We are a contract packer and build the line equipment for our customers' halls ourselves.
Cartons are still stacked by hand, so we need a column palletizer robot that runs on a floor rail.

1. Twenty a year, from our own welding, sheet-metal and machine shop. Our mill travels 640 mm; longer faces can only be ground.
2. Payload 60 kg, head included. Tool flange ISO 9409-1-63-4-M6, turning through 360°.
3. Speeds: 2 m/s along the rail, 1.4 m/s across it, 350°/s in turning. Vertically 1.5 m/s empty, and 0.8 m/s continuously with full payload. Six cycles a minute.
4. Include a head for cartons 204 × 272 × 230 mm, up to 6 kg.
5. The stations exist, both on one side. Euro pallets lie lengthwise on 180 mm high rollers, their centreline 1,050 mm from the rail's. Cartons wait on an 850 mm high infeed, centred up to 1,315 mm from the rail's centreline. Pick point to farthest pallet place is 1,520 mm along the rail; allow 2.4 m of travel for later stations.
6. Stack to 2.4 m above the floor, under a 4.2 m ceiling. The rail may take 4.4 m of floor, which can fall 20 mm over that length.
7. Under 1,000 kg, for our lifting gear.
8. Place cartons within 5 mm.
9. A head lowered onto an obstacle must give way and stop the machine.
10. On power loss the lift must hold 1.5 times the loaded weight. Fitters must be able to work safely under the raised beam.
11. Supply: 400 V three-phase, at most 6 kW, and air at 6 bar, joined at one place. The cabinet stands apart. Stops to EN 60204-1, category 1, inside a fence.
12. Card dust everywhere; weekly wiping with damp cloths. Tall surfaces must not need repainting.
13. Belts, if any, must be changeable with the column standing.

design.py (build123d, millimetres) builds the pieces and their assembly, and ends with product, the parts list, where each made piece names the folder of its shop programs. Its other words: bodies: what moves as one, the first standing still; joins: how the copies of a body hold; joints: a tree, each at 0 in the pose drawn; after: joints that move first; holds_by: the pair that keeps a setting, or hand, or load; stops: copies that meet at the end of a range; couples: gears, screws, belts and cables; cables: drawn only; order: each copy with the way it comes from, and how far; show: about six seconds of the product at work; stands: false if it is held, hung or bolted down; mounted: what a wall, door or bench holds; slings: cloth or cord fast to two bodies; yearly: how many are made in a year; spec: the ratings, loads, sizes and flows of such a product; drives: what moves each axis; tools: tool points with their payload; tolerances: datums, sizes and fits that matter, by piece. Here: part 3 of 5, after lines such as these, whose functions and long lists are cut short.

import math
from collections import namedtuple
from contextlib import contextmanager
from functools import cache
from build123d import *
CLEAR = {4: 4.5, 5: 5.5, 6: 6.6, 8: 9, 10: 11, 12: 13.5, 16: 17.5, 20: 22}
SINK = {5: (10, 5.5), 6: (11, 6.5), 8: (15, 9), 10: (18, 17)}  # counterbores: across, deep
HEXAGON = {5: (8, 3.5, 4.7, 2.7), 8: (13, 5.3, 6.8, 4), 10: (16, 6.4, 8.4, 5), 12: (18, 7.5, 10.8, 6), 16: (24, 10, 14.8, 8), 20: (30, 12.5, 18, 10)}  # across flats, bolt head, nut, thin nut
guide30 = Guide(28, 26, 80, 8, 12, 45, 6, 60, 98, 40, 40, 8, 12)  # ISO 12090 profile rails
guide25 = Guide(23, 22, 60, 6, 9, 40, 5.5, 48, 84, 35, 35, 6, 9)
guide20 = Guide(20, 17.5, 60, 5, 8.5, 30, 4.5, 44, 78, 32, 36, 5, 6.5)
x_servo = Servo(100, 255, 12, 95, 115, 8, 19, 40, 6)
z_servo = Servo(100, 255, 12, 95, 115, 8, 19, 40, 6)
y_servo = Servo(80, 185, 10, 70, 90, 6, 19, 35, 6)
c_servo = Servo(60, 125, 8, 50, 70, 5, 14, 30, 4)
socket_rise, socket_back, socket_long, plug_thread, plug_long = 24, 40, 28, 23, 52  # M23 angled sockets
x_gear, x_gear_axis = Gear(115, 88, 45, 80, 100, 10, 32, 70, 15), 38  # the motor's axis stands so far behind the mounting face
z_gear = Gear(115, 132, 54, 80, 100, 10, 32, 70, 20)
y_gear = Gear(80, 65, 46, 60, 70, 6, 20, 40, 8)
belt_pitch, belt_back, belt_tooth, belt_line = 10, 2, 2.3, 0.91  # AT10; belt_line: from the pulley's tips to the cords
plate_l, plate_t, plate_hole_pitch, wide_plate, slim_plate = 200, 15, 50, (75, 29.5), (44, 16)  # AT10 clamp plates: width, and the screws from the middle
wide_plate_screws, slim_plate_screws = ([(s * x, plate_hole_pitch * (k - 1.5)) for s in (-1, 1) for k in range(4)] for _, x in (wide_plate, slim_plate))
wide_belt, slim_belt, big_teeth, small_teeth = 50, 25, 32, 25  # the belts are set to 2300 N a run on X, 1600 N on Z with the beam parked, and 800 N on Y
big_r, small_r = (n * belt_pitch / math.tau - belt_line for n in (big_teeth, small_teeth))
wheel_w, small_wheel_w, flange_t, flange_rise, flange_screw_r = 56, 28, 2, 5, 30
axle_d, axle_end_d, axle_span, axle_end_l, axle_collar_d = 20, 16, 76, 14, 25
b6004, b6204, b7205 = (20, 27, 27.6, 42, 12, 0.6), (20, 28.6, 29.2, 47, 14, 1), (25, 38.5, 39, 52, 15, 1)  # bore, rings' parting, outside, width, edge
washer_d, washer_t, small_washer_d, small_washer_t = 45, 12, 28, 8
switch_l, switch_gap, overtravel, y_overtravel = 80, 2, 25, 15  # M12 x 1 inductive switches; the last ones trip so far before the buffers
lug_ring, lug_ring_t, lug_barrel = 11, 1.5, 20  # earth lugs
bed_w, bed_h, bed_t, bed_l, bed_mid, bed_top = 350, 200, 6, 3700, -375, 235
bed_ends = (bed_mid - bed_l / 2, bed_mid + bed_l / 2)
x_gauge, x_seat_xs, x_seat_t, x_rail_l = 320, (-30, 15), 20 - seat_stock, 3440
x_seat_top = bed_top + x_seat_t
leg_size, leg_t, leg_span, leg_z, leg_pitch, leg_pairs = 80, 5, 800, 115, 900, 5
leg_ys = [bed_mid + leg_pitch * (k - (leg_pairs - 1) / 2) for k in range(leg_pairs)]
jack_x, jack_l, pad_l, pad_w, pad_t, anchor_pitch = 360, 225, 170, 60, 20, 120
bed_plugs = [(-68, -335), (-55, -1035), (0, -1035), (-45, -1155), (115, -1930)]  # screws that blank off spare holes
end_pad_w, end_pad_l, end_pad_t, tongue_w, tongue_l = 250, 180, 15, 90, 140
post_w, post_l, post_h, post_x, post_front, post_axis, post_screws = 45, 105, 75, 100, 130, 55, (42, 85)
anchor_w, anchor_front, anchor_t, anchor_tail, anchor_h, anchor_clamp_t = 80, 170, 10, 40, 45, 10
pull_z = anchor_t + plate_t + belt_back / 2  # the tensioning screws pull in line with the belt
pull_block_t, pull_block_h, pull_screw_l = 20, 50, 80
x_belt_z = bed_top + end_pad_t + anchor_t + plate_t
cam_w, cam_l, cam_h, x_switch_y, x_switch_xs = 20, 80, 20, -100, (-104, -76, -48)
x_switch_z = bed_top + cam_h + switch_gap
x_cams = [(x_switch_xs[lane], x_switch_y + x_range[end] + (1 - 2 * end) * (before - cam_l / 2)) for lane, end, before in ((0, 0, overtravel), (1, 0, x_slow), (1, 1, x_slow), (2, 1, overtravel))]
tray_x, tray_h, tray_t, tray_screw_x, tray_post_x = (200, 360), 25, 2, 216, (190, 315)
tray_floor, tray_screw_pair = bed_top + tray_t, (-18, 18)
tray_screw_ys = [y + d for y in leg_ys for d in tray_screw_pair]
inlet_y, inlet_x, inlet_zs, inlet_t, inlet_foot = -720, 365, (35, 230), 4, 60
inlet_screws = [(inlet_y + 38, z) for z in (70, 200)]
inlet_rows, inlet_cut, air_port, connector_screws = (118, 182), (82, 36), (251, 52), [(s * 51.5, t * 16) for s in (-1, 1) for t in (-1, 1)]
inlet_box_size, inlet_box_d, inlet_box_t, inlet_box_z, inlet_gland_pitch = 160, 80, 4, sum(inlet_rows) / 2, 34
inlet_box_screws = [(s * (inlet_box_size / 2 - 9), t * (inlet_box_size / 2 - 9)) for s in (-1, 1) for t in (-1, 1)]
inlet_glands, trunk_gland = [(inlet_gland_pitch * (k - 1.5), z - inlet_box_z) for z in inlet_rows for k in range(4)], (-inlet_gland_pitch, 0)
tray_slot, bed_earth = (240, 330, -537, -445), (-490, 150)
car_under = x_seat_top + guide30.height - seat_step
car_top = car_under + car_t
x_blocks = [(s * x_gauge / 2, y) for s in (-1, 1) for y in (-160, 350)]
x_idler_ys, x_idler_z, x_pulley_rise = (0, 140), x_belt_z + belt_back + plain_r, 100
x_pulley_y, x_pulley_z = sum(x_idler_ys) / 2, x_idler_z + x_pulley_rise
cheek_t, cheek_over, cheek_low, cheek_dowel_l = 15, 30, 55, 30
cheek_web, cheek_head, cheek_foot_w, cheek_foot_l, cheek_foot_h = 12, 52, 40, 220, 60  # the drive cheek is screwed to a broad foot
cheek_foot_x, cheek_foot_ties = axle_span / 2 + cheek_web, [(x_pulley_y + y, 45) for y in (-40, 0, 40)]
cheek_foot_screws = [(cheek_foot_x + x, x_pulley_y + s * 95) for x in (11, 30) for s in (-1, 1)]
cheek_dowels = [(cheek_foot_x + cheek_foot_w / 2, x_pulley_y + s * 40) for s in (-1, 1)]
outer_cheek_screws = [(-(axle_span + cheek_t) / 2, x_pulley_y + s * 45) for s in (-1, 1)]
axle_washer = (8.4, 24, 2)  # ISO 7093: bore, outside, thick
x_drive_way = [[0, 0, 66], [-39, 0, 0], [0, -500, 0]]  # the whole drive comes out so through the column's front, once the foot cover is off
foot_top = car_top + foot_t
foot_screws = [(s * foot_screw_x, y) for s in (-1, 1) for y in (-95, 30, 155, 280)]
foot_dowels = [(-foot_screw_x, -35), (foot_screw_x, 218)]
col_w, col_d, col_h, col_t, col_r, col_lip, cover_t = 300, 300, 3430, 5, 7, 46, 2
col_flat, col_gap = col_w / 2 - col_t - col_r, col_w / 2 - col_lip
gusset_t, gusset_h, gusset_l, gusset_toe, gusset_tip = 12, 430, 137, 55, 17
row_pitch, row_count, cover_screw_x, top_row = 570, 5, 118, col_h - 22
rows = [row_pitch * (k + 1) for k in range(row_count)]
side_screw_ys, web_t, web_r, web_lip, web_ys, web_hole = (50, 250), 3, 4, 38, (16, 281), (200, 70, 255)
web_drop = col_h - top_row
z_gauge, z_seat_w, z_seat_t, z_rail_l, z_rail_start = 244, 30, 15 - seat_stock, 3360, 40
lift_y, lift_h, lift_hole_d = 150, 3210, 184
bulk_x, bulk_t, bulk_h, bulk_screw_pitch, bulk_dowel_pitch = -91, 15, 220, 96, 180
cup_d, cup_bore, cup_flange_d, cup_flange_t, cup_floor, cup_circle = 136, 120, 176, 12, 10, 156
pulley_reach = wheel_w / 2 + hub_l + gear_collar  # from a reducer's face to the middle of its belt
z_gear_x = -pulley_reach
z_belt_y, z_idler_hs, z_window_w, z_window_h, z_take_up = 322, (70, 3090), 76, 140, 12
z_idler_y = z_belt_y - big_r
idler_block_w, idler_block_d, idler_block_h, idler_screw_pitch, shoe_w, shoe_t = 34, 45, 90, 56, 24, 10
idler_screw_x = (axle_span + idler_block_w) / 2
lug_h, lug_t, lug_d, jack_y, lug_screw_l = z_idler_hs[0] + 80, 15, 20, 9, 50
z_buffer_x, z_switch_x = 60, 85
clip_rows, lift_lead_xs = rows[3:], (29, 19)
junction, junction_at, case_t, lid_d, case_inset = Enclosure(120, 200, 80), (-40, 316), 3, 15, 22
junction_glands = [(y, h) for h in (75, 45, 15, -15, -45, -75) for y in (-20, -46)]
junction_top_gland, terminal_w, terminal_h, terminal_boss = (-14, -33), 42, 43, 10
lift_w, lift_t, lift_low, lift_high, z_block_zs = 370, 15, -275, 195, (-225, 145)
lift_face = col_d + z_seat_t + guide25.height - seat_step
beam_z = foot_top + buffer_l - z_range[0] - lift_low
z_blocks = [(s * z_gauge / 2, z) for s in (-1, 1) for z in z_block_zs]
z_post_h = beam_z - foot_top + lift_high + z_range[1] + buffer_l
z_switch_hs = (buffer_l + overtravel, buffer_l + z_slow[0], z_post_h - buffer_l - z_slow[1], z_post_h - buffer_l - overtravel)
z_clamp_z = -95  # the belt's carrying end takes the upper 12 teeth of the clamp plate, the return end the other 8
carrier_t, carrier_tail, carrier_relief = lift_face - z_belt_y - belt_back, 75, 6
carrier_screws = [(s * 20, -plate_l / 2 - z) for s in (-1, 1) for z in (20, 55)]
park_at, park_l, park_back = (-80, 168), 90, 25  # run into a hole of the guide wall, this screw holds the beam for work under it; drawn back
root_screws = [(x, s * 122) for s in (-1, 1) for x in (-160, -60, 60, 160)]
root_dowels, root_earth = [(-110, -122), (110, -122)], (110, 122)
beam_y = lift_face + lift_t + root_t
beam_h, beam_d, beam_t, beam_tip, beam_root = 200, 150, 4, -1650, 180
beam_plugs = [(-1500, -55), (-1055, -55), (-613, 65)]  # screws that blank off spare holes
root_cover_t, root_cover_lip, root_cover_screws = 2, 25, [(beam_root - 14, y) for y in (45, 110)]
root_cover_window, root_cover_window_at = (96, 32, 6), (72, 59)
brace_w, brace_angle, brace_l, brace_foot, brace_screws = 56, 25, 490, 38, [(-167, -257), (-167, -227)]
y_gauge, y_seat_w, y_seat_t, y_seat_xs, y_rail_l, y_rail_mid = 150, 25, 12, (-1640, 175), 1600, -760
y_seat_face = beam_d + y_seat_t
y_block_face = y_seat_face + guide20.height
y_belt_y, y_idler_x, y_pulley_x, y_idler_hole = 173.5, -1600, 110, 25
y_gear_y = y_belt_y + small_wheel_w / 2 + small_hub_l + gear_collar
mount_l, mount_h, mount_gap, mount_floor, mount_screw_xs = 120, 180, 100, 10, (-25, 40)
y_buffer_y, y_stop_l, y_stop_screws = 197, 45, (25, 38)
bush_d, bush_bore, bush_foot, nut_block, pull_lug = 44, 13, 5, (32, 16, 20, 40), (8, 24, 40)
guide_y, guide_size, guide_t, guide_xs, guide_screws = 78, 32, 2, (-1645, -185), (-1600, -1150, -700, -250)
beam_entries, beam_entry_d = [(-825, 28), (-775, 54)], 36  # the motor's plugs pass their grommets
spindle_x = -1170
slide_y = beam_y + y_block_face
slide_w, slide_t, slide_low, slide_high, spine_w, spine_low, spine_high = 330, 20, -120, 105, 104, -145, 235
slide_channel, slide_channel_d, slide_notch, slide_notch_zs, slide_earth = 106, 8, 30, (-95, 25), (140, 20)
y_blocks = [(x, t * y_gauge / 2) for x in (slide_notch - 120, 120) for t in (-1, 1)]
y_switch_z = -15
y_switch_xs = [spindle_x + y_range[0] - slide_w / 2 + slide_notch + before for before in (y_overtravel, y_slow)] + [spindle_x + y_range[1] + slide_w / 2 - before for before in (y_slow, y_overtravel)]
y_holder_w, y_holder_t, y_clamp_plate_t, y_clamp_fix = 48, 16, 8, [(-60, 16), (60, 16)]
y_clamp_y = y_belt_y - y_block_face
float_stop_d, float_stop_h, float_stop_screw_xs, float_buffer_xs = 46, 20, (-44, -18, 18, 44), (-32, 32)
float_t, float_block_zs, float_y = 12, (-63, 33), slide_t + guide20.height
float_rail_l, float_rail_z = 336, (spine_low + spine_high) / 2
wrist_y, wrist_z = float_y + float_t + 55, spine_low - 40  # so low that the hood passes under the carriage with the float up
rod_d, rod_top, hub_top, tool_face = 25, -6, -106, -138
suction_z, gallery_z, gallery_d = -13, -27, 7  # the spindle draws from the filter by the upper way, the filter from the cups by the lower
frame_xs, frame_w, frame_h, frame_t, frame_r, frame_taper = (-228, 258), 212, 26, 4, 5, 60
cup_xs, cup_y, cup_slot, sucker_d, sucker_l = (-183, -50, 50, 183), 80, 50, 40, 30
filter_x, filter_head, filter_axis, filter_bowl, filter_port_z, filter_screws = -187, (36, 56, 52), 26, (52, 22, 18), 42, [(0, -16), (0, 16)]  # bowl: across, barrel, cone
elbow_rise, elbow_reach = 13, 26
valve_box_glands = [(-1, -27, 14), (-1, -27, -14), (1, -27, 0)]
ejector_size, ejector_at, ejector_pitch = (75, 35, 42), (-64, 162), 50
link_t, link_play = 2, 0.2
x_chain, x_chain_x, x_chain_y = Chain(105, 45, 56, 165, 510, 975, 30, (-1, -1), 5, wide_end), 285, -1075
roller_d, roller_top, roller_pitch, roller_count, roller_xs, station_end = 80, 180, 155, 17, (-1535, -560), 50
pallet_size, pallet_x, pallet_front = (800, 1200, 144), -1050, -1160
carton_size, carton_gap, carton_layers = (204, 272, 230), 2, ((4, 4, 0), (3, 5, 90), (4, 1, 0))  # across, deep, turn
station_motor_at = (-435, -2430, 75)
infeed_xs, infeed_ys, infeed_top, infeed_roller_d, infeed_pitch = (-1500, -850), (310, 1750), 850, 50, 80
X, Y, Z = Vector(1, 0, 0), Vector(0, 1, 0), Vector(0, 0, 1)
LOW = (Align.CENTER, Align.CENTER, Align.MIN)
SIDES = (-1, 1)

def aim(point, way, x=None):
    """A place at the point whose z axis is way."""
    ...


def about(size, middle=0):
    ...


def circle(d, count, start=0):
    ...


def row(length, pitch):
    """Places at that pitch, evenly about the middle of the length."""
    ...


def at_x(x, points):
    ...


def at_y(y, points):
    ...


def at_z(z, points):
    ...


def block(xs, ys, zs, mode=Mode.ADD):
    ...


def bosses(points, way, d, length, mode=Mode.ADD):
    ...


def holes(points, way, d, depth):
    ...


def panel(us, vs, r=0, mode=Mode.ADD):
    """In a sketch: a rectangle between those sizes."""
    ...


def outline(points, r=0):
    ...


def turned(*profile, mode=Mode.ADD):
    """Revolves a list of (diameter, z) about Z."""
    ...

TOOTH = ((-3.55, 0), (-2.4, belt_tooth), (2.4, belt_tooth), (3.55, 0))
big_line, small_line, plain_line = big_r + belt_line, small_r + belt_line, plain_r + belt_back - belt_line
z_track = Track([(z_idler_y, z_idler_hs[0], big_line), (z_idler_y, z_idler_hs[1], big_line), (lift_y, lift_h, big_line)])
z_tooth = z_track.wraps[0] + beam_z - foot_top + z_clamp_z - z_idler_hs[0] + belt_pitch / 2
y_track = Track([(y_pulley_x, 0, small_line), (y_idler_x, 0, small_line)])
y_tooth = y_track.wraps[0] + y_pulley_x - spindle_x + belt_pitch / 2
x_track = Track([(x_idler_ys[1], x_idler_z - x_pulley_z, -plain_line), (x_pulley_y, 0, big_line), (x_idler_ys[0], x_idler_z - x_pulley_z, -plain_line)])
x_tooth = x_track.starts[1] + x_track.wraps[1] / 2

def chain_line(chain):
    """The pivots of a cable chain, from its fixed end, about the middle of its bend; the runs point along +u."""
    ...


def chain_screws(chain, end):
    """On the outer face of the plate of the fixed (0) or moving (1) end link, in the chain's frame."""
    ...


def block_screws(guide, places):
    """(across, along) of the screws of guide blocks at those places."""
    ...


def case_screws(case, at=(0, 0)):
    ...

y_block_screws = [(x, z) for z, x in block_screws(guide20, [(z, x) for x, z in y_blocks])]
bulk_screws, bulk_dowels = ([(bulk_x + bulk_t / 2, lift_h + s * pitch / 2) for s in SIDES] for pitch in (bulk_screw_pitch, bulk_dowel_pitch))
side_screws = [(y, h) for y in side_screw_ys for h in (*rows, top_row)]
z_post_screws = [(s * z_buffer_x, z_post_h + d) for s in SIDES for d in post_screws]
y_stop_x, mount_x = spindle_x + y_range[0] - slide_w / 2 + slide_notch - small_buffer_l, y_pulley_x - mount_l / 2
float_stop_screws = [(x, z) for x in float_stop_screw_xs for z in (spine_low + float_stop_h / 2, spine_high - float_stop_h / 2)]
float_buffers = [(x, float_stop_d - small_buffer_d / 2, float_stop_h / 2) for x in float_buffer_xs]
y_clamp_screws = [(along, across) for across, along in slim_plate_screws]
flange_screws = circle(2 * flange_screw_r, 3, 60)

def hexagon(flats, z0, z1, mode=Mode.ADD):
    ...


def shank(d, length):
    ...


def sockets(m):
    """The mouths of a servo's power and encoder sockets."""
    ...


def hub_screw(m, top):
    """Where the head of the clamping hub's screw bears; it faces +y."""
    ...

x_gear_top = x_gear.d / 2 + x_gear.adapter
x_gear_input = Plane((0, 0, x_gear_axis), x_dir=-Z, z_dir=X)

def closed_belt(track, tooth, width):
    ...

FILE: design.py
@cache
def make_z_belt():
    return closed_belt(z_track, z_tooth, wide_belt)


@cache
def make_y_belt():
    return closed_belt(y_track, y_tooth, slim_belt)


@cache
def make_x_belt_run():
    half = bed_l / 2 - anchor_front + plate_l - belt_pitch
    teeth = [(y + along, -deep) for y in row(2 * half, belt_pitch) for along, deep in TOOTH]
    return Solid.extrude(Plane.YZ.offset(-wide_belt / 2) * outline([(-half, 0), *teeth, (half, 0), (half, belt_back), (-half, belt_back)]), X * wide_belt)


@cache
def make_x_belt_loop():
    skip = plain_line * math.radians(195)
    start, end = skip, x_track.starts[2] + x_track.wraps[2] - skip
    with BuildPart() as p:
        with BuildSketch():
            with BuildLine():
                x_track.back(start, end)
                ends = [[x_track.point(s, out) for out in (belt_back - belt_line, -belt_line)] for s in (start, end)]
                Polyline(*ends[0], *x_track.side(x_tooth, start + 6, end - 6), *ends[1][::-1])
            make_face()
        extrude(amount=wide_belt / 2, both=True)
    return p.part


@cache
def cable_chain(chain):
    pivots = chain_line(chain)
    links = [Pos((a + b) / 2) * Rot(0, 0, math.degrees(math.atan2((b - a).Y, (b - a).X))) for a, b in zip(pivots, pivots[1:])]
    spans, last = [(b - a).length for a, b in zip(pivots, pivots[1:])], len(links) - 1
    edge, inner = chain.w / 2, chain.w / 2 - link_t - link_play
    parts = []
    for k, (at, span) in enumerate(zip(links, spans)):
        half, plate = (inner if k % 2 else edge), {0: -chain.plates[0], last: -chain.plates[1]}.get(k)
        with BuildPart() as link:
            with BuildSketch(Plane.XY.offset(half - link_t), Plane.XY.offset(-half)):
                SlotCenterToCenter(span, chain.h)
                if not k % 2:
                    with GridLocations(span, 0, 2, 1):
                        Circle(0.17 * chain.h, mode=Mode.SUBTRACT)
            extrude(amount=link_t)
            if k % 2:
                bosses([(s * span / 2, 0, inner) for s in SIDES], Z, 0.34 * chain.h + 0.1, link_t + link_play - 0.6)
                bosses([(s * span / 2, 0, -inner) for s in SIDES], -Z, 0.34 * chain.h + 0.1, link_t + link_play - 0.6)
            for s in (plate,) if plate else SIDES:
                block(about(0.4 * chain.h + 2 * max(chain.holes[0]) * bool(plate)), (s * (chain.h / 2 - link_t), s * chain.h / 2), (-half, half))
            if plate:
                holes([(along, plate * chain.h / 2, s * chain.holes[1] / 2) for along in chain.holes[0] for s in SIDES], Y * -plate, CLEAR[chain.screw], link_t)
        parts.append(at * link.part)
    with BuildPart() as p:
        add(parts)
    return p.part


# ================================================================ bought units: buffers, switches, boxes, air
@cache
def buffer(d, length, stud):
    with BuildPart() as p:
        turned(*shank(stud, stud + 3), (d, 0), (d, 0.85 * length), (0.85 * d, length), (0, length))
    return p.part


@cache
def make_switch():
    with BuildPart() as p:
        turned((0, 0), (12, 0), (12, switch_l - 10), (10, switch_l - 10), (8, switch_l), (0, switch_l))
    return p.part


def case_corners(case):
    return [(s * (case.w / 2 - 7), t * (case.h / 2 - 7)) for s in SIDES for t in SIDES]


def case_ports(case):
    """Place and outward way of each gland."""
    if case is junction:
        return [(Vector(case.w / 2, y, h), X) for y, h in junction_glands] + [(Vector(*junction_top_gland, case.h / 2), Z)]
    return [(Vector(s * case.w / 2, y, h), X * s) for s, y, h in valve_box_glands]


def strip_length(case):
    return case.h - 16 if case is junction else case.w - 50


def strip_screws(case):
    ends = [s * (strip_length(case) / 2 - 6) for s in SIDES]
    return [(0, e) if case is junction else (e, 0) for e in ends]


@cache
def enclosure(case):
    deep = case.d - lid_d
    with BuildPart() as p:
        with BuildSketch(Plane.XZ):
            RectangleRounded(case.w, case.h, 7)
        extrude(amount=deep)
        with BuildSketch(Plane.XZ.offset(case_t)):
            Rectangle(case.w - 2 * case_t, case.h - 2 * case_t)
            with Locations(*case_corners(case)):
                Rectangle(12, 12, mode=Mode.SUBTRACT)
        extrude(amount=deep, mode=Mode.SUBTRACT)
        bosses(at_y(0, strip_screws(case)), -Y, 10, terminal_boss)
        holes(at_y(-terminal_boss, strip_screws(case)), Y, 4, terminal_boss - 0.5)
        holes(at_y(-deep, case_corners(case)), Y, 4, 14)
        holes(at_y(0, case_screws(case)), -Y, CLEAR[4], case_t)
        for at, way in case_ports(case):
            holes([at], -way, 16, case_t)
    return p.part


@cache
def enclosure_lid(case):
    with BuildPart() as p:
        with BuildSketch(Plane.XZ):
            RectangleRounded(case.w, case.h, 7)
        extrude(amount=lid_d)
        chamfer(p.faces().sort_by(Axis.Y)[0].edges(), 1.5)
        with BuildSketch(Plane.XZ):
            Rectangle(case.w - 2 * case_t, case.h - 2 * case_t)
            with Locations(*case_corners(case)):
                Rectangle(12, 12, mode=Mode.SUBTRACT)
        extrude(amount=lid_d - case_t, mode=Mode.SUBTRACT)
        holes(at_y(0, case_corners(case)), -Y, CLEAR[4], lid_d)
        holes(at_y(-lid_d, case_corners(case)), Y, 8, 5)
    return p.part


@cache
def terminal_strip(case):
    """Terminals on a 35 mm rail to EN 60715, along z."""
    long = strip_length(case)
    with BuildPart() as p:
        block(about(35), (-1, 0), about(long))
        block(about(terminal_w), (-terminal_h, -1), about(long - 24))
        with Locations(*[(0, -terminal_h, z) for z in row(long - 36, 6)]):
            Box(terminal_w, 3, 0.8, mode=Mode.SUBTRACT)
        holes([(0, 0, s * (long / 2 - 6)) for s in SIDES], -Y, CLEAR[4], 1)
    return p.part


@cache
def connector(across, high):
    with BuildPart() as p:
        with BuildSketch():
            RectangleRounded(113, 43, 5)
        extrude(amount=4)
        with BuildSketch(Plane.XY.offset(-12)):
            RectangleRounded(inlet_cut[0] - 1, inlet_cut[1] - 1, 3)
        extrude(amount=40)
        with BuildSketch(Plane.XY.offset(28)):
            RectangleRounded(inlet_cut[0] - 7, inlet_cut[1] - 7, 1)
            with GridLocations(72 / across, 24 / high, across, high):
                Rectangle(5 / high, 5 / high, mode=Mode.SUBTRACT)
        extrude(amount=-12, mode=Mode.SUBTRACT)
        holes(at_z(0, connector_screws), Z, CLEAR[4], 4)
    return p.part


@cache
def make_inlet_box():  # shuts in the connectors' terminals; open toward -y
    inside, deep = inlet_box_size - 2 * inlet_box_t, inlet_box_d - inlet_box_t
    with BuildPart() as p:
        with BuildSketch(Plane.XZ):
            RectangleRounded(inlet_box_size, inlet_box_size, 7)
        extrude(amount=-inlet_box_d)
        with BuildSketch(Plane.XZ):
            Rectangle(inside, inside)
            with Locations(*inlet_box_screws):
                Rectangle(12, 12, mode=Mode.SUBTRACT)
        extrude(amount=-deep, mode=Mode.SUBTRACT)
        holes(at_y(0, inlet_box_screws), Y, 5, 14)
        holes(at_y(deep, inlet_glands), Y, 20, inlet_box_t)
        holes(at_y(deep, [trunk_gland]), Y, 16, inlet_box_t)
    return p.part


@cache
def make_air_inlet():
    with BuildPart() as p:
        turned((0, -20), (16, -20), (16, 0), (17, 8), (17, 22), (0, 22))
        hexagon(21, 0, 8)
        holes([(0, 0, -20)], Z, 8, 42)
    return p.part


@cache
def make_cable_clip():
    with BuildPart() as p:
        with BuildSketch():
            panel((-8, lift_lead_xs[0] + 9), (-15, 0), 2)
            panel((-8, 9), (-15, -3), mode=Mode.SUBTRACT)
            panel((lift_lead_xs[1] - 5, lift_lead_xs[0] + 6.5), (-12.5, 0), mode=Mode.SUBTRACT)
        extrude(amount=7, both=True)
        holes([(0, 0, 0)], -Y, CLEAR[5], 3)
    return p.part


@cache
def make_ejector():
    long, deep, high = ejector_size
    with BuildPart() as p:
        block(about(long), (-deep, 0), about(high))
        chamfer(p.edges().filter_by(Axis.X), 2)
        bosses([(-long / 2, -deep / 2, -9)], X, 16, long)
        bosses([(-long / 2 - 8, -deep / 2, -9)], X, 15, long + 16)
        bosses([(-long / 2, -deep / 2, 10)], -X, 10, 8)
        for s in SIDES:  # the supply and the blow-off valve
            block(about(15, s * 8), (-deep - 12, -deep), about(30))
        holes([(-long / 2 - 8, -deep / 2, -9)], X, 6, long + 16)
        holes([(s * ejector_pitch / 2, 0, 0) for s in SIDES], -Y, CLEAR[4], deep)
    return p.part


@cache
def make_fitting():
    with BuildPart() as p:
        turned((0, -7), (10, -7), (10, 0), (13, 8), (13, 20), (0, 20))
        hexagon(14, 0, 8)
        holes([(0, 0, -7)], Z, 6.5, 27)
    return p.part


distributor_ports = circle(14, 4, 45)


@cache
def make_distributor():
    with BuildPart() as p:
        turned((0, -7), (10, -7), (10, 0), (14, 6), (23, 10), (23, 26), (0, 26))
        hexagon(17, 0, 6)
        turned((0, -7), (6.5, -7), (6.5, 10), (18, 13), (18, 17), (0, 17), mode=Mode.SUBTRACT)
        holes(at_z(26, distributor_ports), -Z, 4, 10)
    return p.part


@cache
def make_elbow():  # it swivels on its threaded stud; the tube leaves toward +x
    with BuildPart() as p:
        turned((0, -7), (10, -7), (10, 0), (13, 6), (13, elbow_rise + 6.5), (0, elbow_rise + 6.5))
        hexagon(14, 0, 6)
        bosses([Z * elbow_rise], X, 12.5, elbow_reach)
        holes([(0, 0, -7)], Z, 6.5, elbow_rise + 10.5)
        holes([Z * elbow_rise], X, 6.2, elbow_reach)
    return p.part


filter_ports = [(Vector(0, s * filter_head[1] / 2, filter_port_z), Y * s) for s in (1, -1)]


@cache
def make_vacuum_filter():  # keeps the cartons' dust out of the spindle's seals; its bowl unscrews toward -x
    (long, wide, high), (d, barrel, cone) = filter_head, filter_bowl
    with BuildPart() as p:
        block(about(long), about(wide), (0, high))
        chamfer(p.edges().filter_by(Axis.X), 3)
        bosses([(-long / 2, 0, filter_axis)], -X, d - 1, barrel)
        with Locations(aim((-long / 2 - barrel, 0, filter_axis), -X)):
            Cone((d - 1) / 2, 7, cone, align=LOW)
        for at, way in filter_ports:
            holes([at], -way, gallery_d, wide / 2)
            holes([at], -way, 10, 10)
        holes(at_z(0, filter_screws), Z, 5, 10)
    return p.part


stem_port = Vector(15, 0, frame_t + 27)


@cache
def make_cup_stem():  # the cup's neck snaps behind its barb
    with BuildPart() as p:
        turned((0, -16), (6.5, -16), (8.8, -13), (6.5, -13), (6.5, -7), (10, -7), (10, frame_t), (13, frame_t + 6), (13, stem_port.Z + 6), (0, stem_port.Z + 6))
        hexagon(14, frame_t, frame_t + 6)
        bosses([Z * stem_port.Z], X, 9, stem_port.X)
        holes([(0, 0, -16)], Z, 4, stem_port.Z + 18.5)
        holes([stem_port], -X, 3.8, stem_port.X)
    return p.part


@cache
def make_suction_cup():
    d, low = sucker_d, -sucker_l
    with BuildPart() as p:
        turned((6.2, -7), (17, -7), (17, -17), (d, low + 1), (d, low), (d - 4, low), (9.5, -18), (9.5, -13), (6.2, -13))
    return p.part


# ================================================================ what the robot works on
station_ys = (station_end - roller_pitch * roller_count, station_end)


@cache
def make_station_frame():
    with BuildPart() as p:
        for x, s in zip(roller_xs, SIDES):
            block((x, x + s * 5), station_ys, (roller_top - 130, roller_top + 25))
            for z in (roller_top - 130, roller_top + 20):
                block((x, x + s * 50), station_ys, (z, z + 5))
            for y in row(station_ys[1] - station_ys[0], 750):
                block((x, x + s * 50), about(60, y + sum(station_ys) / 2), (0, roller_top - 130))
        for y in row(station_ys[1] - station_ys[0], 750):
            block(roller_xs, about(60, y + sum(station_ys) / 2), (roller_top - 130, roller_top - 90))
        block((pallet_x + pallet_size[0] / 2 + 8, roller_xs[1] + 50), (pallet_front + 15, station_end), (roller_top + 25, roller_top + 45))  # pallet guide
        block((roller_xs[1], station_motor_at[0] - 65), about(140, station_motor_at[1]), (roller_top - 65, roller_top - 60))
    return p.part


@cache
def make_station_roller():
    with BuildPart() as p:
        long = roller_xs[1] - roller_xs[0]
        turned((0, 0), (20, 0), (20, 4), (roller_d, 4), (roller_d, long - 4), (20, long - 4), (20, long), (0, long))
    return p.part


@cache
def make_station_motor():
    with BuildPart() as p:
        block(about(130), about(130), (0, 140))
        turned((0, 140), (110, 140), (110, 300), (146, 300), (146, 375), (124, 390), (0, 390))
        with Locations((0, 0, 155)):
            with PolarLocations(60, 20):
                Box(18, 4, 145, align=LOW)
        block((50, 130), about(90), (200, 295))
        holes(at_z(390, circle(100, 16) + circle(68, 10) + circle(34, 5)), -Z, 11, 3)
    return p.part


@cache
def make_pallet():
    w, long, h = pallet_size
    with BuildPart() as p:
        for x, wide in ((50 - w / 2, 100), (0, 145), (w / 2 - 50, 100)):
            block(about(wide, x), (0, long), (0, 22))
            for y in (72.5, long / 2, long - 72.5):
                block(about(wide, x), about(145, y), (22, h - 44))
        for y in (72.5, long / 2, long - 72.5):
            block(about(w), about(145, y), (h - 44, h - 22))
        for x, wide in ((72.5 - w / 2, 145), (-164, 100), (0, 145), (164, 100), (w / 2 - 72.5, 145)):
            block(about(wide, x), (0, long), (h - 22, h))
    return p.part


@cache
def make_carton():
    with BuildPart() as p:
        Box(*carton_size, align=LOW)
        block(about(2), about(carton_size[1]), (carton_size[2] - 2, carton_size[2]), Mode.SUBTRACT)
    return p.part


@cache
def make_infeed_frame():
    with BuildPart() as p:
        for x, s in zip(infeed_xs, SIDES):
            block((x, x + s * 25), infeed_ys, (infeed_top - 110, infeed_top - 5))
            for y in (infeed_ys[0] + 200, infeed_ys[1] - 200):
                block((x, x + s * 40), about(40, y), (0, infeed_top - 110))
        for y in (infeed_ys[0] + 200, infeed_ys[1] - 200):
            block(infeed_xs, about(40, y), (300, 340))
        block((infeed_xs[0] - 8, infeed_xs[1] + 30), (infeed_ys[0] - 10, infeed_ys[0]), (infeed_top - 110, infeed_top + 88))  # end stop
    return p.part

@cache
def make_infeed_rollers():
    with BuildPart() as p:
        ys = [sum(infeed_ys) / 2 + y for y in row(infeed_ys[1] - infeed_ys[0], infeed_pitch)]
        bosses([(infeed_xs[0], y, infeed_top - infeed_roller_d / 2) for y in ys], X, infeed_roller_d, infeed_xs[1] - infeed_xs[0])
        for x, s in zip(infeed_xs, SIDES):
            block((x, x - s * 3), infeed_ys, (infeed_top - infeed_roller_d - 5, infeed_top - 10))
            rail = x - s * 40
            block(about(10, rail), (infeed_ys[0] + 150, infeed_ys[1] - 150), (infeed_top + 90, infeed_top + 120))  # side guide
            for y in (infeed_ys[0] + 250, infeed_ys[0] + 900):
                bosses([(rail, y, infeed_top + 105)], X * s, 14, 130 + 100 * (s < 0))
                bosses([(x + s * 38, y, infeed_top - 5)], Z, 26, 170)
                block((x - s * 3, x + s * 51), about(30, y), (infeed_top - 5, infeed_top - 1))
                block((x - s * 3, x), about(30, y), (infeed_top - 12, infeed_top - 1))
    return p.part


# ================================================================ where each copy stands, in the order of assembly
places, bodies, joins, benches = {}, {"bed": []}, [], [[]]


def put(name, body, *spots, way=None, travel=150, along=False, **how):
    """Adds copies of a piece to a body and a step to the order. Without a way, each comes down its own z axis; along: with the step before."""
    first = len(places.setdefault(name, []))
    places[name] += spots
    names = [f"{name}-{first + k + 1}" for k in range(len(spots))]
    bodies.setdefault(body, []).extend(names)
    if along:
        benches[-1][-1]["put"] += names
    elif how:
        benches[-1].append({"put": list(names), **how})
    else:
        ways = [tuple(round(v, 4) + 0 for v in way or Plane(spot).z_dir) for spot in spots]
        for w in dict.fromkeys(ways):
            benches[-1].append({"put": [n for n, v in zip(names, ways) if v == w], "from": list(w), "travel": travel})
    return names


def screw_in(name, body, frame, points, way, travel=45, **how):
    """Screws whose heads bear at those points of the frame and face that way."""
    return put(name, body, *[frame * aim(p, way) for p in points], travel=travel, **how)


@contextmanager
def group(name, way=None, travel=None, path=None):
    benches.append([])
    yield
    steps = benches.pop()
    benches[-1] += [{"group": name, "steps": steps}, {"put": ["@" + name], **({"path": path} if path else {"from": list(way), "travel": travel})}]


def join(kind, these, those):
    """Each of these to its fellow among those, or to the only one."""
    joins.extend([a, those[k % len(those)], kind] for k, a in enumerate(these))


def mount_guide(axis, g, length, body, mover, frames, block_ys, slide_off):
    put(f"{axis} rail", body, *frames)
    put(f"{axis} rail screw", body, *[f * Pos(0, y, g.h - g.sink) for f in frames for y in row(length, g.pitch)], travel=45)
    for y in block_ys:
        put(f"{axis} block", mover, *[f * Pos(0, y, 0) for f in frames], way=Plane(frames[0]).y_dir * slide_off, travel=length / 2 - slide_off * y + g.block_l)


def mount_flanges(flange, body, frame, width):
    for s in SIDES:
        put(flange, body, frame * Pos(0, 0, s * (width + flange_t) / 2 - flange_t / 2), way=Plane(frame).z_dir * s)
        screw_in("Flange screw with thread lock", body, frame, at_z(s * (width / 2 + flange_t), flange_screws), Z * s)


def mount_bearing(name, fixed, turning, frame, way, seat=None, shaft=None):
    inner = put(f"{name} inner ring", fixed, frame, way=way)
    outer = put(f"{name} outer ring", turning, frame, along=True)
    for rings, mate in ((inner, shaft), (outer, seat)):
        if mate:
            join("press", rings, mate)
    return outer


def mount_idler(wheel, flange, body, frame):
    axis = Plane(frame).z_dir
    put("Idler axle", "column", frame)
    first = mount_bearing("Idler bearing", "column", body, frame * Pos(0, 0, -wheel_w / 2), -axis)
    drum = put(wheel, body, frame)
    join("press", first, drum)
    mount_bearing("Idler bearing", "column", body, frame * Pos(0, 0, wheel_w / 2 - b6004[4]), axis, drum)
    mount_flanges(flange, body, frame, wheel_w)


def mount_reducer(axis, g, body, output, frame, turn):
    put(f"{axis} reducer", body, frame)
    put(f"{axis} reducer output", output, frame * Rot(0, 0, turn), along=True)
    put(f"{axis} reducer input", f"{axis} rotor", frame * (x_gear_input.location if g is x_gear else Pos()), along=True)
    if g is not x_gear:
        put(f"{axis} reducer adapter", body, frame, along=True)


def mount_motor(axis, m, body, frame):
    put(f"{axis} motor", body, frame, travel=80)
    rotor = put(f"{axis} motor rotor", f"{axis} rotor", frame, along=True)
    join("clamp", rotor, [f"{axis} reducer input-1"])
    screw_in(f"{axis} motor screw", body, frame, at_z(m.flange, circle(m.circle, 4, 45)), Z, m.length)
    screw_in("C hub screw" if m is c_servo else "Hub screw", f"{axis} rotor", frame, [hub_screw(m, 0)], Y, m.size)
    put("Motor plug", body, *[frame * aim(mouth + Z * 10, -Z) for mouth in sockets(m)], travel=12)
    return [(frame * Pos(mouth - Z * (plug_long - 10))).position for mouth in sockets(m)]


def mount_switches(body, frames, nut_at, tail_first=False):
    put("Proximity switch", body, *frames, way=Plane(frames[0]).z_dir * (-1 if tail_first else 1), travel=switch_l)
    put("Switch nut", body, *[f * Pos(0, 0, nut_at) for f in frames], way=Plane(frames[0]).z_dir * (-1 if tail_first else 1), travel=60)
    return [(f * Pos(0, 0, switch_l)).position for f in frames]


def mount_box(name, case, body, frame):
    put(name, body, frame, way=-Y)
    screw_in("Box screw", body, frame, at_y(-case_t, case_screws(case)), -Y, 90)
    put(f"{name} terminals", body, frame * Pos(0, -terminal_boss, 0) * Rot(0, 0 if case is junction else 90, 0), way=-Y)
    screw_in("Terminal screw", body, frame, at_y(-terminal_boss - 1, strip_screws(case)), -Y, 90)
    put("Cable gland", body, *[frame * aim(at, way) for at, way in case_ports(case)], travel=12)
    put(f"{name} lid", body, frame * Pos(0, lid_d - case.d, 0), way=-Y)
    screw_in("Lid screw", body, frame, at_y(5 - case.d, case_corners(case)), -Y)


def mount_earth(body, frame):
    """A lug on a screw of its own; gives the corners of a wire out of its barrel."""
    put("Earth lug", body, frame, travel=20)
    put("Earth screw", body, frame * Pos(0, 0, lug_ring_t), travel=20)
    return [(frame * Pos(x, 0, 3.2)).position for x in (lug_barrel, lug_barrel + 22)]


def mount_web(name, frame, way, travel):
    with group(f"{name.lower()} {len(places.get(name, [])) + 1}", way, travel):
        plate = put(name, "column", frame)
        join("press", put("Web nut", "column", *[frame * aim((s * (col_w / 2 - col_t - web_t), y, -web_drop), X * -s) for s in SIDES for y in side_screw_ys], travel=10), plate)


def mount_chain(name, chain, plane, fixed, moving, sheets):
    """sheets: how thick the sheet under each end is; 0 where it is tapped."""
    put(name, fixed, plane.location, in_place="threaded")
    for end, body in enumerate((fixed, moving)):
        way = Y * (-chain.plates[0], chain.plates[1])[end]
        screw_in("Chain screw with thread lock" if sheets[end] else "Guide screw with thread lock", body, plane.location, [Vector(p) + way * link_t for p in chain_screws(chain, end)], way, 50)
        if sheets[end]:
            screw_in("Chain nut", body, plane.location, [Vector(p) - way * sheets[end] for p in chain_screws(chain, end)], -way, 12)


def turn_in(frame, plane, angle):
    """The turn about the frame's z axis that lays its x axis at that angle in the plane."""
    way, own = plane.x_dir * math.cos(math.radians(angle)) + plane.y_dir * math.sin(math.radians(angle)), Plane(frame)
    return math.degrees(math.atan2(way.dot(own.y_dir), way.dot(own.x_dir)))


floor = Pos()
column, lift, beam = Pos(0, 0, foot_top), Pos(0, lift_face, beam_z), Pos(0, beam_y, beam_z)
slide = Pos(spindle_x, slide_y, beam_z)
wrist = slide * Pos(0, wrist_y, wrist_z)
head = wrist * Pos(0, 0, tool_face)

# ---- bed
feet = [(s * jack_x, y) for s in SIDES for y in leg_ys]
ends = [Pos(0, y, bed_top) * Rot(0, 0, turn) for y, turn in zip(bed_ends, (0, 180))]
pads = put("Foot pad", "bed", *[Pos(x, y, 0) for x, y in feet])
put("Levelling screw", "bed", *[Pos(x, y, jack_l + 0.5) for x, y in feet])
put("Levelling nut", "bed", *[Pos(x, y, leg_z - leg_size / 2 - HEXAGON[20][2]) for x, y in feet], travel=jack_l)
with group("bed weldment", Z, 300):  # MAG fillet welds, the seats stitched
    tube = put("Bed tube", "bed", Pos(0, bed_mid, bed_top - bed_h / 2))
    legs = [n for s in SIDES for n in put("Outrigger", "bed", *[Pos(s * bed_w / 2, y, leg_z) * Rot(0, 0, 90 - 90 * s) for y in leg_ys], way=X * s)]
    join("weld", legs, tube)
    join("weld", [n for s in SIDES for n in put("Jack sleeve", "bed", *[Pos(s * jack_x, y, leg_z - leg_size / 2 + leg_t) for y in leg_ys], way=X * s)], legs)
    tray_posts = put("Tray post", "bed", *[Pos(tray_post_x[0], y, leg_z + leg_size) for y in leg_ys])
    join("weld", tray_posts, legs[leg_pairs:])
    join("weld", put("Bed end plate", "bed", *[e * aim((0, 0, -bed_h / 2), -Y, X) for e in ends]), tube)
    x_seats = put("X seat", "bed", *[Pos(s * x_gauge / 2, bed_mid, bed_top) * Rot(0, 0, 90 - 90 * s) for s in SIDES])
    join("weld", x_seats, tube)
    end_pads = put("End pad", "bed", *ends)
    join("weld", end_pads, tube)
    join("weld", put("Pull block", "bed", *[e * Pos(0, pull_block_t / 2 - tongue_l + 8, end_pad_t) for e in ends]), end_pads)
    join("weld", put("Switch cam", "bed", *[Pos(x, y, bed_top) for x, y in x_cams]), tube)
put("Levelling nut", "bed", *[Pos(x, y, leg_z + leg_size / 2) for x, y in feet], travel=jack_l)
tube_ends = [aim((s * leg_span / 2, y, leg_z), X * s, Y) for s in SIDES for y in leg_ys] + [aim((tray_post_x[1], y, leg_z + leg_size), X, Y) for y in leg_ys]
join("press", put("Tube plug", "bed", *tube_ends, travel=20), legs + tray_posts)
screw_in("Panel screw with thread lock", "bed", floor, at_z(bed_top, bed_plugs), Z)
mount_guide("X", guide30, x_rail_l, "bed", "column", [Pos(s * x_gauge / 2, bed_mid, x_seat_top) for s in SIDES], [y - bed_mid for _, y in x_blocks[:2]], 1)
anchors = [e * Pos(0, anchor_front - plate_l / 2, end_pad_t) for e in ends]
grips = [a * Pos(0, 0, anchor_t + plate_t) for a in anchors]
put("Belt anchor", "bed", *anchors)
put("X belt clamp", "bed", *grips)
put("X belt run", "bed", Pos(0, bed_mid, x_belt_z))
put("Anchor clamp", "bed", *[g * Pos(0, 0, belt_back) for g in grips])
put("Anchor screw with thread lock", "bed", *[g * Pos(x, y, belt_back + anchor_clamp_t) for g in grips for x, y in wide_plate_screws], travel=45)
put("Pull nut", "bed", *[e * aim((0, pull_block_t - tongue_l + 8, end_pad_t + pull_z), Y, X) for e in ends], way=Z)
put("Pull screw", "bed", *[e * aim((0, 8 - tongue_l, end_pad_t + pull_z), -Y, X) for e in ends])
posts = [e * Pos(s * post_x, post_front, end_pad_t) for e in ends for s in SIDES]
put("Buffer post", "bed", *posts)
put("Post screw", "bed", *[p * Pos(0, -y, post_h - SINK[10][1]) for p in posts for y in post_screws], travel=90)
put("Buffer", "bed", *[p * aim((0, 0, post_axis), Y) for p in posts], travel=20)
put("Connector plate", "bed", Pos(bed_w / 2, inlet_y, inlet_zs[0]), way=X, travel=250)
screw_in("Bracket screw with thread lock", "bed", floor, at_x(bed_w / 2 + inlet_t, inlet_screws), X)
for name, z in zip(("Power connector", "Signal connector"), inlet_rows):
    put(name, "bed", aim((x_chain_x, inlet_y, z), -Y, X))
screw_in("Connector screw", "bed", floor, [(x_chain_x + a, inlet_y - 4, z + b) for z in inlet_rows for a, b in connector_screws], -Y)
put("Air inlet", "bed", aim((air_port[0], inlet_y, air_port[1]), -Y, X))
put("Air inlet nut", "bed", aim((air_port[0], inlet_y + inlet_t, air_port[1]), Y, X), travel=30)
inlet_box = Pos(x_chain_x, inlet_y + inlet_t, inlet_box_z)
with group("inlet box", Y, 100):
    put("Inlet box", "bed", inlet_box, way=Y)
    screw_in("Screen gland", "bed", inlet_box, at_y(inlet_box_d, inlet_glands), Y, 12)
    screw_in("Cable gland", "bed", inlet_box, at_y(inlet_box_d, [trunk_gland]), Y, 12)
screw_in("Cover screw with thread lock", "bed", inlet_box, at_y(-inlet_t, inlet_box_screws), -Y)
bed_lug = mount_earth("bed", aim((bed_w / 2, *bed_earth), X, Y))
put("Front tray", "bed", Pos(tray_x[0], bed_mid, bed_top))
put("Rear tray", "bed", Pos(tray_x[0], bed_mid, bed_top))
screw_in("Sheet screw with thread lock", "bed", floor, [(tray_screw_x, y, tray_floor) for y in tray_screw_ys], Z)
put("Tray edge trim", "bed", Pos(sum(tray_slot[:2]) / 2, sum(tray_slot[2:]) / 2, bed_top), travel=20)

# ---- X carriage
put("X carriage", "column", Pos(0, 0, car_under), travel=300)
screw_in("X block screw", "column", floor, at_z(car_top - SINK[8][1], block_screws(guide30, x_blocks)), Z)
join("press", put("Cheek dowel", "column", *[Pos(p) for p in at_z(car_top - cheek_dowel_l / 2, cheek_dowels)], travel=30), ["X carriage-1"])

# ---- column, built on the bench
z_drive = column * aim((z_gear_x, lift_y, lift_h), -X, -Z)
z_turn = turn_in(z_drive, Plane.YZ, z_track.turn(2, z_tooth))
with group("column", Z, 700):
    foot = put("Foot plate", "column", column)  # TIG welds, pickled with paste; the screwed diaphragms hold the sides square meanwhile
    left = put("Left channel", "column", column)
    for h in rows:
        mount_web("Diaphragm", column * Pos(0, 0, h + web_drop), X, 400)
    screw_in("Panel screw with thread lock", "column", column, at_x(-col_w / 2, [(y, h) for y, h in side_screws if h < top_row]), -X)
    right = put("Right channel", "column", column, way=X, travel=400)
    screw_in("Panel screw with thread lock", "column", column, at_x(col_w / 2, [(y, h) for y, h in side_screws if h < top_row]), X)
    join("weld", left + right, foot)
    wall = put("Guide wall", "column", column * Pos(0, col_d, 0), way=Y)
    join("weld", left + right + foot, wall)
    join("weld", left + right, put("Back wall", "column", column * Pos(0, cover_t, 0), way=-Y))
    gussets = put("Gusset", "column", *[column * Pos(x, cover_t, 0) for x in (-col_flat, col_flat - gusset_t)], way=-Y, travel=300)
    join("weld", gussets, left + right)
    join("weld", gussets, foot)
    z_seats = put("Z seat", "column", *[column * aim((s * z_gauge / 2, col_d, z_rail_start + z_rail_l / 2), Y, -X) for s in SIDES])
    join("weld", z_seats, wall)
    join("weld", put("Jack lug", "column", *[column * Pos(s * idler_screw_x, col_d, lug_h) for s in SIDES], way=Y), wall)
    bulkhead = put("Bulkhead", "column", column * Pos(bulk_x, lift_y, lift_h), way=Z, travel=400)
    for y, way in ((col_d, Y), (cover_t, -Y)):
        screw_in("Bulkhead screw with thread lock", "column", column, at_y(y, bulk_screws), way)
        join("press", screw_in("Bulkhead dowel", "column", column * Pos(way * -20), at_y(y, bulk_dowels), way), bulkhead)
    mount_guide("Z", guide25, z_rail_l, "column", "beam", [f * Pos(0, 0, z_seat_t) for f in places["Z seat"]], [beam_z - foot_top + z - z_rail_start - z_rail_l / 2 for z in z_block_zs], 1)
    for k, h in enumerate(z_idler_hs):
        at = column * aim((0, z_idler_y, h), X, Y)
        with group(f"Z idler {k + 1}", path=[[0, -60, 0], [0, 0, 450]] if k else [[0, -450, 0]]):
            mount_idler("Toothed idler", "Toothed flange", f"Z idler {k + 1}", at * Rot(0, 0, z_track.turn(k, z_tooth)))
            for s in SIDES:
                put("Idler block", "column", column * Pos(s * idler_screw_x, z_idler_y, h), way=X * s)
        put("Idler shoe", "column", *[column * Pos(s * idler_screw_x, col_d, h) for s in SIDES], way=Y)
        screw_in("Idler screw", "column", column, [(s * idler_screw_x, col_d + shoe_t, h + t * idler_screw_pitch / 2) for s in SIDES for t in SIDES], Y)
    put("Jack nut", "column", *[column * Pos(s * idler_screw_x, col_d + jack_y, lug_h - HEXAGON[8][2]) for s in SIDES], way=Y)
    screw_in("Jack screw", "column", column, [(s * idler_screw_x, col_d + jack_y, z_idler_hs[0] + idler_block_h / 2 + lug_screw_l + 10) for s in SIDES], Z, 70)
    top_posts = [column * aim((s * z_buffer_x, col_d, z_post_h), Y, X) for s in SIDES]
    put("Buffer post", "column", *top_posts)
    put("Top post screw", "column", *[p * Pos(0, -y, post_h - SINK[10][1]) for p in top_posts for y in post_screws], travel=90)
    put("Top post nut", "column", *[column * aim((x, col_d - col_t, h), -Y, Z) for x, h in z_post_screws], travel=20)
    put("Buffer", "column", *[p * aim((0, 0, post_axis), Y) for p in top_posts], *[column * Pos(s * z_buffer_x, lift_face + lift_t / 2, 0) for s in SIDES], travel=20)
    with group("lift drive", -X, 350):
        put("Reducer cup", "column", z_drive)
        mount_reducer("Z", z_gear, "column", "Z pulley", z_drive, z_turn)
        screw_in("Lift reducer screw", "column", z_drive, at_z(-cup_floor, circle(z_gear.circle, 4, 45)), -Z)
        put("Drive pulley", "Z pulley", z_drive * Pos(0, 0, -pulley_reach) * Rot(0, 0, z_turn), way=X)
        put("Pulley washer", "Z pulley", column * aim((wheel_w / 2, lift_y, lift_h), X))
        screw_in("Pulley screw with thread lock", "Z pulley", column, [(wheel_w / 2 + washer_t, lift_y, lift_h)], X)
    screw_in("Cup screw", "column", column * Pos(0, lift_y, lift_h), at_x(bulk_x - cup_flange_t, circle(cup_circle, 6)), -X, 60)
    z_plugs = mount_motor("Z", z_servo, "column", z_drive * Pos(0, 0, z_gear.length + z_gear.adapter))
    z_switch_tails = mount_switches("column", [column * aim((z_switch_x, lift_face - switch_gap, h), -Y) for h in z_switch_hs], lift_face - switch_gap - col_d - HEXAGON[12][3], True)
    z_clamp = aim((0, z_belt_y, beam_z + z_clamp_z), Y, -X)
    put("Z belt clamp", "beam", z_clamp)
    put("Z belt", "column", column * Plane.YZ.location, in_place="threaded")
    put("Z belt carrier", "beam", z_clamp * Pos(0, 0, belt_back))
    screw_in("Z clamp screw with thread lock", "beam", z_clamp, at_z(belt_back + carrier_t - SINK[8][1], wide_plate_screws), Z)
    lift_plate = put("Lift plate", "beam", lift, way=Y)
    screw_in("Z block screw", "beam", lift, at_y(lift_t - SINK[6][1], block_screws(guide25, z_blocks)), Y)
    screw_in("Carrier screw", "beam", lift, [(x, lift_t, z_clamp_z + z) for x, z in carrier_screws], Y)
    screw_in("Parking nut", "beam", lift, at_y(lift_t, [park_at]), Y, 20)
    screw_in("Parking screw", "beam", lift, at_y(col_d + park_back + park_l - lift_face, [park_at]), Y, park_l + 10)
    mount_web("Cap", column * Pos(0, 0, col_h), Z, 150)
    for s in SIDES:
        screw_in("Panel screw with thread lock", "column", column, [(s * col_w / 2, y, top_row) for y in side_screw_ys], X * s)
join("press", put("Foot dowel", "column", *[column * Pos(x, y, -35) for x, y in foot_dowels], travel=45), ["X carriage-1"])
screw_in("Foot screw", "column", column, at_z(0, foot_screws), Z)

# ---- X omega drive: built on the bench, and set into the standing column
x_drive = aim((cheek_foot_x, x_pulley_y, x_pulley_z), X, Z)
x_turn = turn_in(x_drive, Plane.YZ, x_track.turn(1, x_tooth))
with group("X drive", path=x_drive_way):
    put("Cheek foot", "column", Pos(cheek_foot_x, 0, car_top))
    put("Drive cheek", "column", Pos(axle_span / 2, 0, car_top), way=-X)
    screw_in("Cheek tie screw with thread lock", "column", Pos(0, 0, car_top), at_x(cheek_foot_x + cheek_foot_w, cheek_foot_ties), X, 55)
    mount_reducer("X", x_gear, "column", "X pulley", x_drive, x_turn)
    screw_in("Reducer screw", "column", x_drive, at_z(-cheek_web, circle(x_gear.circle, 4, 45)), -Z)
    put("Drive pulley", "X pulley", x_drive * Pos(0, 0, -pulley_reach) * Rot(0, 0, x_turn), way=-X)
    put("Pulley washer", "X pulley", aim((-wheel_w / 2, x_pulley_y, x_pulley_z), -X))
    screw_in("Pulley screw with thread lock", "X pulley", floor, [(-wheel_w / 2 - washer_t, x_pulley_y, x_pulley_z)], -X)
    for k, y in enumerate(x_idler_ys):
        with group(f"X idler {k + 1}", -X, 150):
            mount_idler("Plain idler", "Plain flange", f"X idler {k + 1}", aim((0, y, x_idler_z), X, Z))
    put("Outer cheek", "column", Pos(-axle_span / 2 - cheek_t, 0, car_top), way=-X)
    for name, s, t in (("Axle screw with thread lock", -1, cheek_t), ("Long axle screw with thread lock", 1, cheek_web + cheek_foot_w)):
        screw_in("Axle washer", "column", floor, [(s * (axle_span / 2 + t), y, x_idler_z) for y in x_idler_ys], X * s, 10)
        screw_in(name, "column", floor, [(s * (axle_span / 2 + t + axle_washer[2]), y, x_idler_z) for y in x_idler_ys], X * s, 60)
    x_plugs = mount_motor("X", x_servo, "column", x_drive * x_gear_input.location * Pos(0, 0, x_gear_top))
screw_in("Cheek foot screw with thread lock", "column", floor, at_z(car_top + cheek_foot_h, cheek_foot_screws), Z, path=[[0, 0, 130], [-150, 0, 0], [0, -500, 0]])
screw_in("Cheek screw with thread lock", "column", floor, at_z(car_top + cheek_low, outer_cheek_screws), Z, path=[[0, 0, 80], [-35, 0, 0], [0, -500, 0]])
put("X belt loop", "column", Plane.YZ.location * Pos(0, x_pulley_z, 0), in_place="threaded")
x_switch_tails = mount_switches("column", [Pos(x, x_switch_y, x_switch_z) for x in x_switch_xs], car_top - x_switch_z)

# ---- beam, built on the bench
y_drive = beam * aim((y_pulley_x, y_gear_y, 0), Y, X)
y_belt_at = Plane((0, beam_y + y_belt_y, beam_z), x_dir=X, z_dir=-Y)
y_turn = turn_in(y_drive, y_belt_at, y_track.turn(0, y_tooth))
y_idler = y_belt_at.location * Pos(y_idler_x, 0, 0) * Rot(0, 0, y_track.turn(1, y_tooth))
y_clamp = slide * Pos(0, y_clamp_y, small_r)
with group("beam", Y, 300):
    tube = put("Beam tube", "beam", beam)  # TIG welds
    join("weld", put("Root plate", "beam", beam, way=-Y) + put("Brace", "beam", beam, way=-Y), tube)
    y_seats = put("Y seat", "beam", *[beam * Pos(0, beam_d, s * y_gauge / 2) for s in SIDES], way=Y)
    join("weld", y_seats, tube)
    join("weld", put("Pull lug", "beam", beam * Pos(beam_tip, beam_d - beam_t, 0), way=-X), tube)
    mount_guide("Y", guide20, y_rail_l, "beam", "carriage", [beam * aim((y_rail_mid, y_seat_face, s * y_gauge / 2), Y, Z) for s in SIDES], [spindle_x + x - y_rail_mid for x, _ in y_blocks[::-2]], -1)
    y_switch_tails = mount_switches("beam", [beam * aim((x, y_block_face + slide_channel_d - switch_gap, y_switch_z), -Y) for x in y_switch_xs], y_block_face + slide_channel_d - switch_gap - beam_d - HEXAGON[12][3], True)
    put("Nut block", "beam", beam * Pos(y_idler_x, beam_d - beam_t, 0), path=[[0, -40, 0], [-150, 0, 0]])
    with group("Y drive", Y, 150):
        put("Y drive mount", "beam", beam * Pos(y_pulley_x, y_gear_y, 0), way=Y)
        mount_reducer("Y", y_gear, "beam", "Y pulley", y_drive, y_turn)
        screw_in("Y reducer screw", "beam", y_drive, at_z(-mount_floor, circle(y_gear.circle, 4, 45)), -Z)
        with group("Y pulley", -Y, 100):
            y_pulley = y_drive * Pos(0, 0, y_belt_y - y_gear_y) * Rot(0, 0, y_turn)
            put("Y pulley", "Y pulley", y_pulley)
            mount_flanges("Y flange", "Y pulley", y_pulley, small_wheel_w)
        put("Y washer", "Y pulley", y_pulley * aim((0, 0, -small_wheel_w / 2), -Z))
        screw_in("Y pulley screw with thread lock", "Y pulley", y_pulley, [(0, 0, -small_wheel_w / 2 - small_washer_t)], -Z)
        put("Y belt", "beam", y_belt_at.location, in_place="threaded")
        wheel = put("Y idler", "Y idler", y_idler, way=Y)
        for s in SIDES:
            mount_bearing("Y bearing", "beam", "Y idler", y_idler * Pos(0, 0, (s - 1) * b6204[4] / 2), Y * -s, wheel)
        mount_flanges("Y flange", "Y idler", y_idler, small_wheel_w)
        put("Idler bush", "beam", beam * aim((y_idler_x, beam_d, 0), Y), way=-Y)
        put("Y belt clamp", "carriage", y_clamp * Rot(0, 0, 90), way=Y)
        put("Y belt holder", "carriage", y_clamp, way=Y)
        put("Y clamp plate", "carriage", y_clamp * Pos(0, 0, belt_back))
        screw_in("Y clamp screw with thread lock", "carriage", y_clamp, at_z(belt_back + y_clamp_plate_t, y_clamp_screws), Z)
    screw_in("Mount screw", "beam", beam, [(y_pulley_x + x, y_gear_y - SINK[8][1], s * y_gauge / 2) for x in mount_screw_xs for s in SIDES], Y, 60)
    put("Idler washer", "beam", beam * aim((y_idler_x, y_belt_y + small_wheel_w / 2, 0), Y))
    screw_in("Idler bolt", "beam", beam, [(y_idler_x, y_belt_y + small_wheel_w / 2 + 2.5, 0)], Y, 70)
    screw_in("Tension screw", "beam", beam, [(beam_tip, beam_d - beam_t - nut_block[2] / 2 - 1, 0)], -X)
    y_plugs = mount_motor("Y", y_servo, "beam", y_drive * Pos(0, 0, y_gear.length + y_gear.adapter))
    put("Y stop", "beam", beam * Pos(y_stop_x, y_seat_face, -y_gauge / 2), way=Y)
    screw_in("Y stop screw", "beam", beam, [(y_stop_x - x, y_gear_y, -y_gauge / 2) for x in y_stop_screws], Y, 60)
    put("Y buffer", "beam", *[beam * aim((x, y_buffer_y, -y_gauge / 2), way) for x, way in ((y_stop_x, X), (mount_x, -X))], travel=15)
    put("Y chain guide", "beam", beam * Pos(0, guide_y, beam_h / 2))
    screw_in("Guide screw with thread lock", "beam", beam, [(x, guide_y + guide_size / 2 + 4, beam_h / 2 + guide_t) for x in guide_screws], Z)
    screw_in("Guide screw with thread lock", "beam", beam, at_y(0, beam_plugs), -Y)
    put("Beam grommet", "beam", *[beam * Pos(p) for p in at_z(beam_h / 2 - beam_t, beam_entries)], travel=20)
    put("Y carriage", "carriage", slide, way=Y)
    screw_in("Y block screw", "carriage", slide, at_y(slide_t - SINK[5][1], y_block_screws), Y)
    screw_in("Y clamp fixing screw", "carriage", slide, at_y(slide_t, y_clamp_fix), Y)
join("press", put("Root dowel", "beam", *[beam * aim((x, -24, z), Y) for x, z in root_dowels], travel=30), lift_plate)
screw_in("Root screw", "beam", beam, at_y(0, root_screws), Y)
screw_in("Brace screw", "beam", beam, at_y(0, brace_screws), Y)
put("Root cover", "beam", beam, way=X, travel=40)
for s in SIDES:
    screw_in("Guide screw with thread lock", "beam", beam, at_z(s * (beam_h / 2 + root_cover_t), root_cover_screws), Z * s)
put("Root edge trim", "beam", beam * aim((beam_root + root_cover_t, *root_cover_window_at), X, Y), travel=20)
beam_lug = mount_earth("beam", beam * aim(at_y(0, [root_earth])[0], Y, Z))
carriage_lug = mount_earth("carriage", slide * aim(at_y(slide_t, [slide_earth])[0], Y, Z))

# ---- float, wrist and head
mount_guide("Float", guide20, float_rail_l, "carriage", "float", [slide * aim((0, slide_t, float_rail_z), Y, -X)], [z - float_rail_z for z in float_block_zs], 1)
float_stops = [slide * Pos(0, slide_t, z) for _, z in float_stop_screws[:2]]
with group("lower float stop", -Z, 60):
    put("Float stop", "carriage", float_stops[0], way=Y)
    screw_in("Float buffer", "carriage", float_stops[0], float_buffers, Z, 15)
put("Float stop", "carriage", float_stops[1] * Rot(0, 180, 0), way=Y)
screw_in("Float stop screw with thread lock", "carriage", slide, at_y(slide_t + float_stop_d - SINK[6][1], float_stop_screws), Y, 60)
put("Float plate", "float", slide * Pos(0, float_y, 0), way=Y)
